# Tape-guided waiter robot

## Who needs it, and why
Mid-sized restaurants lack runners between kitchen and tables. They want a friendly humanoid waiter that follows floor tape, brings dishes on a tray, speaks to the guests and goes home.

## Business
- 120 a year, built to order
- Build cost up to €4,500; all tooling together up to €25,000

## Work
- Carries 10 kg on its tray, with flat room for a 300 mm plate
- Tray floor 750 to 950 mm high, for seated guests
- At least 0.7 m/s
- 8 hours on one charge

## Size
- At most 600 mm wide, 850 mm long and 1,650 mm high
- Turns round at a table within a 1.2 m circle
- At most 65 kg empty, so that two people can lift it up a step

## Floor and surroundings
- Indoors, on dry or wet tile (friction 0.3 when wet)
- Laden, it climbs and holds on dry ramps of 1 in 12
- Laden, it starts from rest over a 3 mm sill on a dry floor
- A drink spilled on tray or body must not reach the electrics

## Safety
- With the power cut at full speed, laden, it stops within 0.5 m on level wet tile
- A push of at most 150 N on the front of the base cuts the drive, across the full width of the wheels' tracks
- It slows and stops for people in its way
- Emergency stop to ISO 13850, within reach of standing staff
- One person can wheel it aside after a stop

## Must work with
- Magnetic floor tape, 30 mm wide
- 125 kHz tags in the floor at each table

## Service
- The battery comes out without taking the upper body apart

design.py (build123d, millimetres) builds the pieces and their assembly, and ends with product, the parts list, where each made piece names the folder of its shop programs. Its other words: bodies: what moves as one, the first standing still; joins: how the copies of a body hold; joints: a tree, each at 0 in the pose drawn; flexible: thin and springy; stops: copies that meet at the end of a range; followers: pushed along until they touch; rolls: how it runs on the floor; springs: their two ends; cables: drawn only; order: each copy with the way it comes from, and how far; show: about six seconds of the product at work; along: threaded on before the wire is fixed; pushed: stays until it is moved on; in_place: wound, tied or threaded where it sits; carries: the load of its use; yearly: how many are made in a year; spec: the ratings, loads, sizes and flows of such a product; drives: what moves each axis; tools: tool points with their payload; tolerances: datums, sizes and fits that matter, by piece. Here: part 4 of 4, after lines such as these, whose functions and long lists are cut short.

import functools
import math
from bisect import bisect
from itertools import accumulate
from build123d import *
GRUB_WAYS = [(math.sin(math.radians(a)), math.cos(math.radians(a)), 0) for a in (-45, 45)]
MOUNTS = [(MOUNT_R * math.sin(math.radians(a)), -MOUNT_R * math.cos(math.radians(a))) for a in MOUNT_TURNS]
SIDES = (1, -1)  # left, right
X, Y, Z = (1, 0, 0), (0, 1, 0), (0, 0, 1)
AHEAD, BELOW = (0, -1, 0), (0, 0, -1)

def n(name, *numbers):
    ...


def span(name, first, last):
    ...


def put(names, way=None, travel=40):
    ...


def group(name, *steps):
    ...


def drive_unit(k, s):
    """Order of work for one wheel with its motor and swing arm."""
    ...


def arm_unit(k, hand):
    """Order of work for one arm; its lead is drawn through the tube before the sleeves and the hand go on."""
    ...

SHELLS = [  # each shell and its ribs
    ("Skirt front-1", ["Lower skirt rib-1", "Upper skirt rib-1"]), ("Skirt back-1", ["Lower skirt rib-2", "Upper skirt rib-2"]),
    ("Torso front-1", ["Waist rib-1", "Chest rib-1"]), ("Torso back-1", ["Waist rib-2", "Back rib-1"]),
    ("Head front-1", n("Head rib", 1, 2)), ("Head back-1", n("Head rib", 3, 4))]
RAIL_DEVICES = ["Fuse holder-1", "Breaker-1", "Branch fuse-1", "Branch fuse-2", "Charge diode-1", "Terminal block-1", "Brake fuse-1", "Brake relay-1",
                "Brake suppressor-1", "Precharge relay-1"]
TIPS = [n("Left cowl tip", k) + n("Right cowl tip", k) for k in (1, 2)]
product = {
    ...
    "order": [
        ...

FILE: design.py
        put(span("Clevis dowel", 1, 4), BELOW, 80), put(n("Clevis", 1, 2), BELOW, 80), put(span("Clevis screw", 1, 4), BELOW, 80), put(n("Bump pad", 1, 2), BELOW, 80),
        *[group(f"post {k}", put(n("Spring post", k)), put(n("Spring nut", k), Z)) for k in (1, 2)], *[put([f"@post {k}"], BELOW, 120) for k in (1, 2)],
        put(n("Post screw", 1, 2), Z), put(n("Suspension spring", 1, 2), BELOW, 120),
        *drive_unit(1, 1), *drive_unit(2, -1), put(n("Tie pin"), Y, 30),
        put(n("Stop pad", 1, 2), BELOW), put(n("Large washer", 1, 2), BELOW), put(n("Post screw", 3, 4), BELOW),
        group("pan", put(n("Battery pan")), put(n("Pan stud", 1, 2), Z)), put(["@pan"], Z, 110), put(n("Pan nut", 1, 2), BELOW, 80),
        put(n("Battery", 1), Z, 110), put(n("Battery", 2), Z, 180), put(span("Pole boot", 1, 4), Z, 20), put(n("Pack fuse"), Z), {"put": n("Battery strap", 1, 2), "in_place": "wound"},
        put(span("Pillar", 1, 4), Z, 180), put(span("Pillar screw", 1, 4), BELOW, 90), put(span("Pillar stud", 1, 4), Z),
        group("electrics", put(n("Middle deck")), put(span("Deck grommet", 1, 4), Z, 20),
              put(n("Motor driver", 1, 2) + n("Converter") + n("Battery cut-off") + n("Voice module") + n("Radio module") + n("Mounting rail") + n("Deck bracket", 1, 2), Z),
              put(n("Motor contactor") + n("Precharge resistor"), Z), put(n("Battery socket"), BELOW), put(n("Socket screw", 1, 2), BELOW),
              put(span("Deck screw", 1, 18) + span("Bracket screw", 1, 4), Z, 90), put(RAIL_DEVICES, Z), put(n("End stop", 1, 2), Z),
              put(n("Obstacle sensor"), AHEAD), put(n("Sensor screw", 5, 6), AHEAD, 60),
              put(span("Board standoff", 1, 6), Z), put(n("Controller board"), Z, 80), put(span("Board screw", 1, 6), Z, 80)),
        put(["@electrics"], Z, 60), put(span("Pillar", 5, 8), Z, 90), put(n("Battery plug"), Y, 100),
        group("mast", put(n("Mast")), put(n("Mast foot"), BELOW), put(n("Mast tab", 1, 3, 5, 7), X), put(n("Mast tab", 2, 4, 6, 8), (-1, 0, 0)),
              group("bar", put(n("Shoulder bar")), *[{"put": n("Clinch nut", k), "path": [[0, -10, 0], [s * 30, 0, 0]]} for k, s in enumerate(SIDES, 1)]), put(["@bar"], Z),
              put(n("Shoulder plate", 1, 2), BELOW), put(n("Neck tube"), Z), put(n("Mast grommet", 1), AHEAD, 20), put(n("Mast grommet", 2, 3), Y, 20),
              group("top deck", put(n("Top deck")), put(n("Top band"), BELOW), put(n("Top bumper strip"), AHEAD, 100), put(n("Loom grommet"), Z, 20),
                    put(n("Deck bracket", 3), BELOW), put(n("Bracket screw", 5, 6), BELOW)),
              put(["@top deck"], BELOW), put(span("Mast bolt", 1, 4), Z), put(span("Mast washer", 1, 4), BELOW), put(span("Mast nut", 1, 4), BELOW)),
        put(["@mast"], Z, 60), put(span("Pillar screw", 5, 8), Z),
        put(n("Head collar"), Z, 50), *[put(n("Collar set screw", k), way) for k, way in enumerate(GRUB_WAYS, 1)], put(n("Neck ring"), Z),
        group("skirt front", put(n("Skirt front")), put(SHELLS[0][1] + n("Skirt strip", 1, 2) + n("Waist strip", 1) + n("Belly grille"), Y, 200), put(span("Rib nut", 1, 4), Y),
              put(TIPS[0], AHEAD, 220), put(n("Speaker"), Y, 100), put(span("Speaker screw", 1, 4), Y, 100)),
        group("skirt back", put(n("Skirt back")), put(SHELLS[1][1] + n("Waist strip", 2), AHEAD, 200), put(span("Rib sleeve", 1, 4), AHEAD), put(TIPS[1], Y, 220)),
        put(["@skirt front"], AHEAD, 260), put(["@skirt back"], Y, 260), put(span("Shell screw", 1, 4), Y, 220),
        group("torso front", put(n("Torso front")), put(SHELLS[2][1] + n("Torso strip", 1, 2), Y, 140), put(span("Rib nut", 5, 8), Y)),
        group("torso back", put(n("Torso back")), put(SHELLS[3][1], AHEAD, 140), put(span("Rib sleeve", 5, 8), AHEAD),
              put(n("Touch screen") + n("Stop button") + n("Brake release button") + n("Key switch") + n("Charge socket"), Y, 60), put(span("Panel nut", 1, 4), AHEAD, 120)),
        put(["@torso front"], AHEAD, 240), put(span("Panel plug", 1, 5), Y, 200), put(["@torso back"], Y, 240), put(span("Shell screw", 5, 8), Y, 160),
        group("cowl front", put(n("Cowl half", 1)), put(n("Apron front"), Y, 280),
              *[put(n(part, k), (-s, 0, 0)) for part in ("Cowl packer", "Cowl strip") for k, s in enumerate(SIDES, 1)],
              put(n("Window bezel"), AHEAD), put(n("Sensor window"), Y, 260),
              *[group(f"mount {k}", put(n("Bumper block", k)), put(n("Insert", k), BELOW), put(n("Rubber mount", k), BELOW)) for k in range(1, 5)],
              *[put([f"@mount {k}"], (-x, -y, 0), 100) for k, (x, y) in enumerate(MOUNTS, 1)]),
        group("cowl back", put(n("Cowl half", 2)), put(span("Cowl block", 1, 3) + n("Apron back"), AHEAD, 280), put(n("Apron block"), AHEAD, 280)),
        put(["@cowl front"], AHEAD, 280), put(span("Cowl screw", 1, 4), BELOW, 280),
        put(["@cowl back"], Y, 280), put(n("Cover screw", 3, 4), Y, 60),
        *arm_unit(1, "Left hand"), *arm_unit(2, "Right hand"), put(span("Arm plug", 1, 4), Z),
        put(n("Left shoulder cap"), X, 110), put(n("Right shoulder cap"), (-1, 0, 0), 110), put(n("Cover screw", 1, 2), Y, 60),
        put(n("Tray carrier"), Z, 60), put(span("Carrier screw", 1, 4), Z),
        group("tray", put(n("Tray")), put(n("Return button") + n("Dish sensor") + n("Call pad"), Z), put(n("Tray nut", 1, 2), BELOW)),
        put(["@tray"], Z, 60), put(span("Tray screw", 1, 4), Z), put(span("Tray lock nut", 1, 4), BELOW),
        group("face", put(n("Head bracket")), put(n("Ear cap", 1), X), put(n("Ear cap", 2), (-1, 0, 0)), put(n("Ear screw", 1, 2), (-1, 0, 0), 20), put(n("Ear screw", 3, 4), X, 20),
              put(span("Face standoff", 1, 4), AHEAD), put(n("Face board"), AHEAD), put(span("Board screw", 7, 10), AHEAD)),
        put(["@face"], Z), put(n("Collar screw", 1, 2), Z, 20),
        group("head front", put(n("Head front")), put(n("Visor") + SHELLS[4][1] + n("Head strip"), Y, 130), put(span("Rib nut", 9, 12), Y)),
        group("head back", put(n("Head back")), put(SHELLS[5][1], AHEAD, 130), put(span("Rib sleeve", 9, 12), AHEAD)),
        put(["@head front"], AHEAD, 140), put(["@head back"], Y, 140), put(span("Shell screw", 9, 12), Y, 140),
        group("hatch", put(n("Service hatch")), put(n("Hatch block"), AHEAD, 60)), put(["@hatch"], Y, 100), put(n("Cover screw", 5, 6), Y, 60),
    ],
    "show": [
        {"move": {"roll": 900}, "seconds": 2.4},
        {"light": True, "seconds": 1},
        {"move": {"roll": 1720}, "seconds": 2.2},
    ],
    "spec": {
        "grams": 55000,
        "size": [538, 751, 1500], "volts": 24, "watts": 50, "run_hours": 8,
        "fastening": "medium thread lock on the machine screws of the frame and the drive units, and on the spring nuts once the wheels' loads are set on scales; "
                     "none near ABS or acrylic; lock nuts under tray, pan and mast",
    },
}
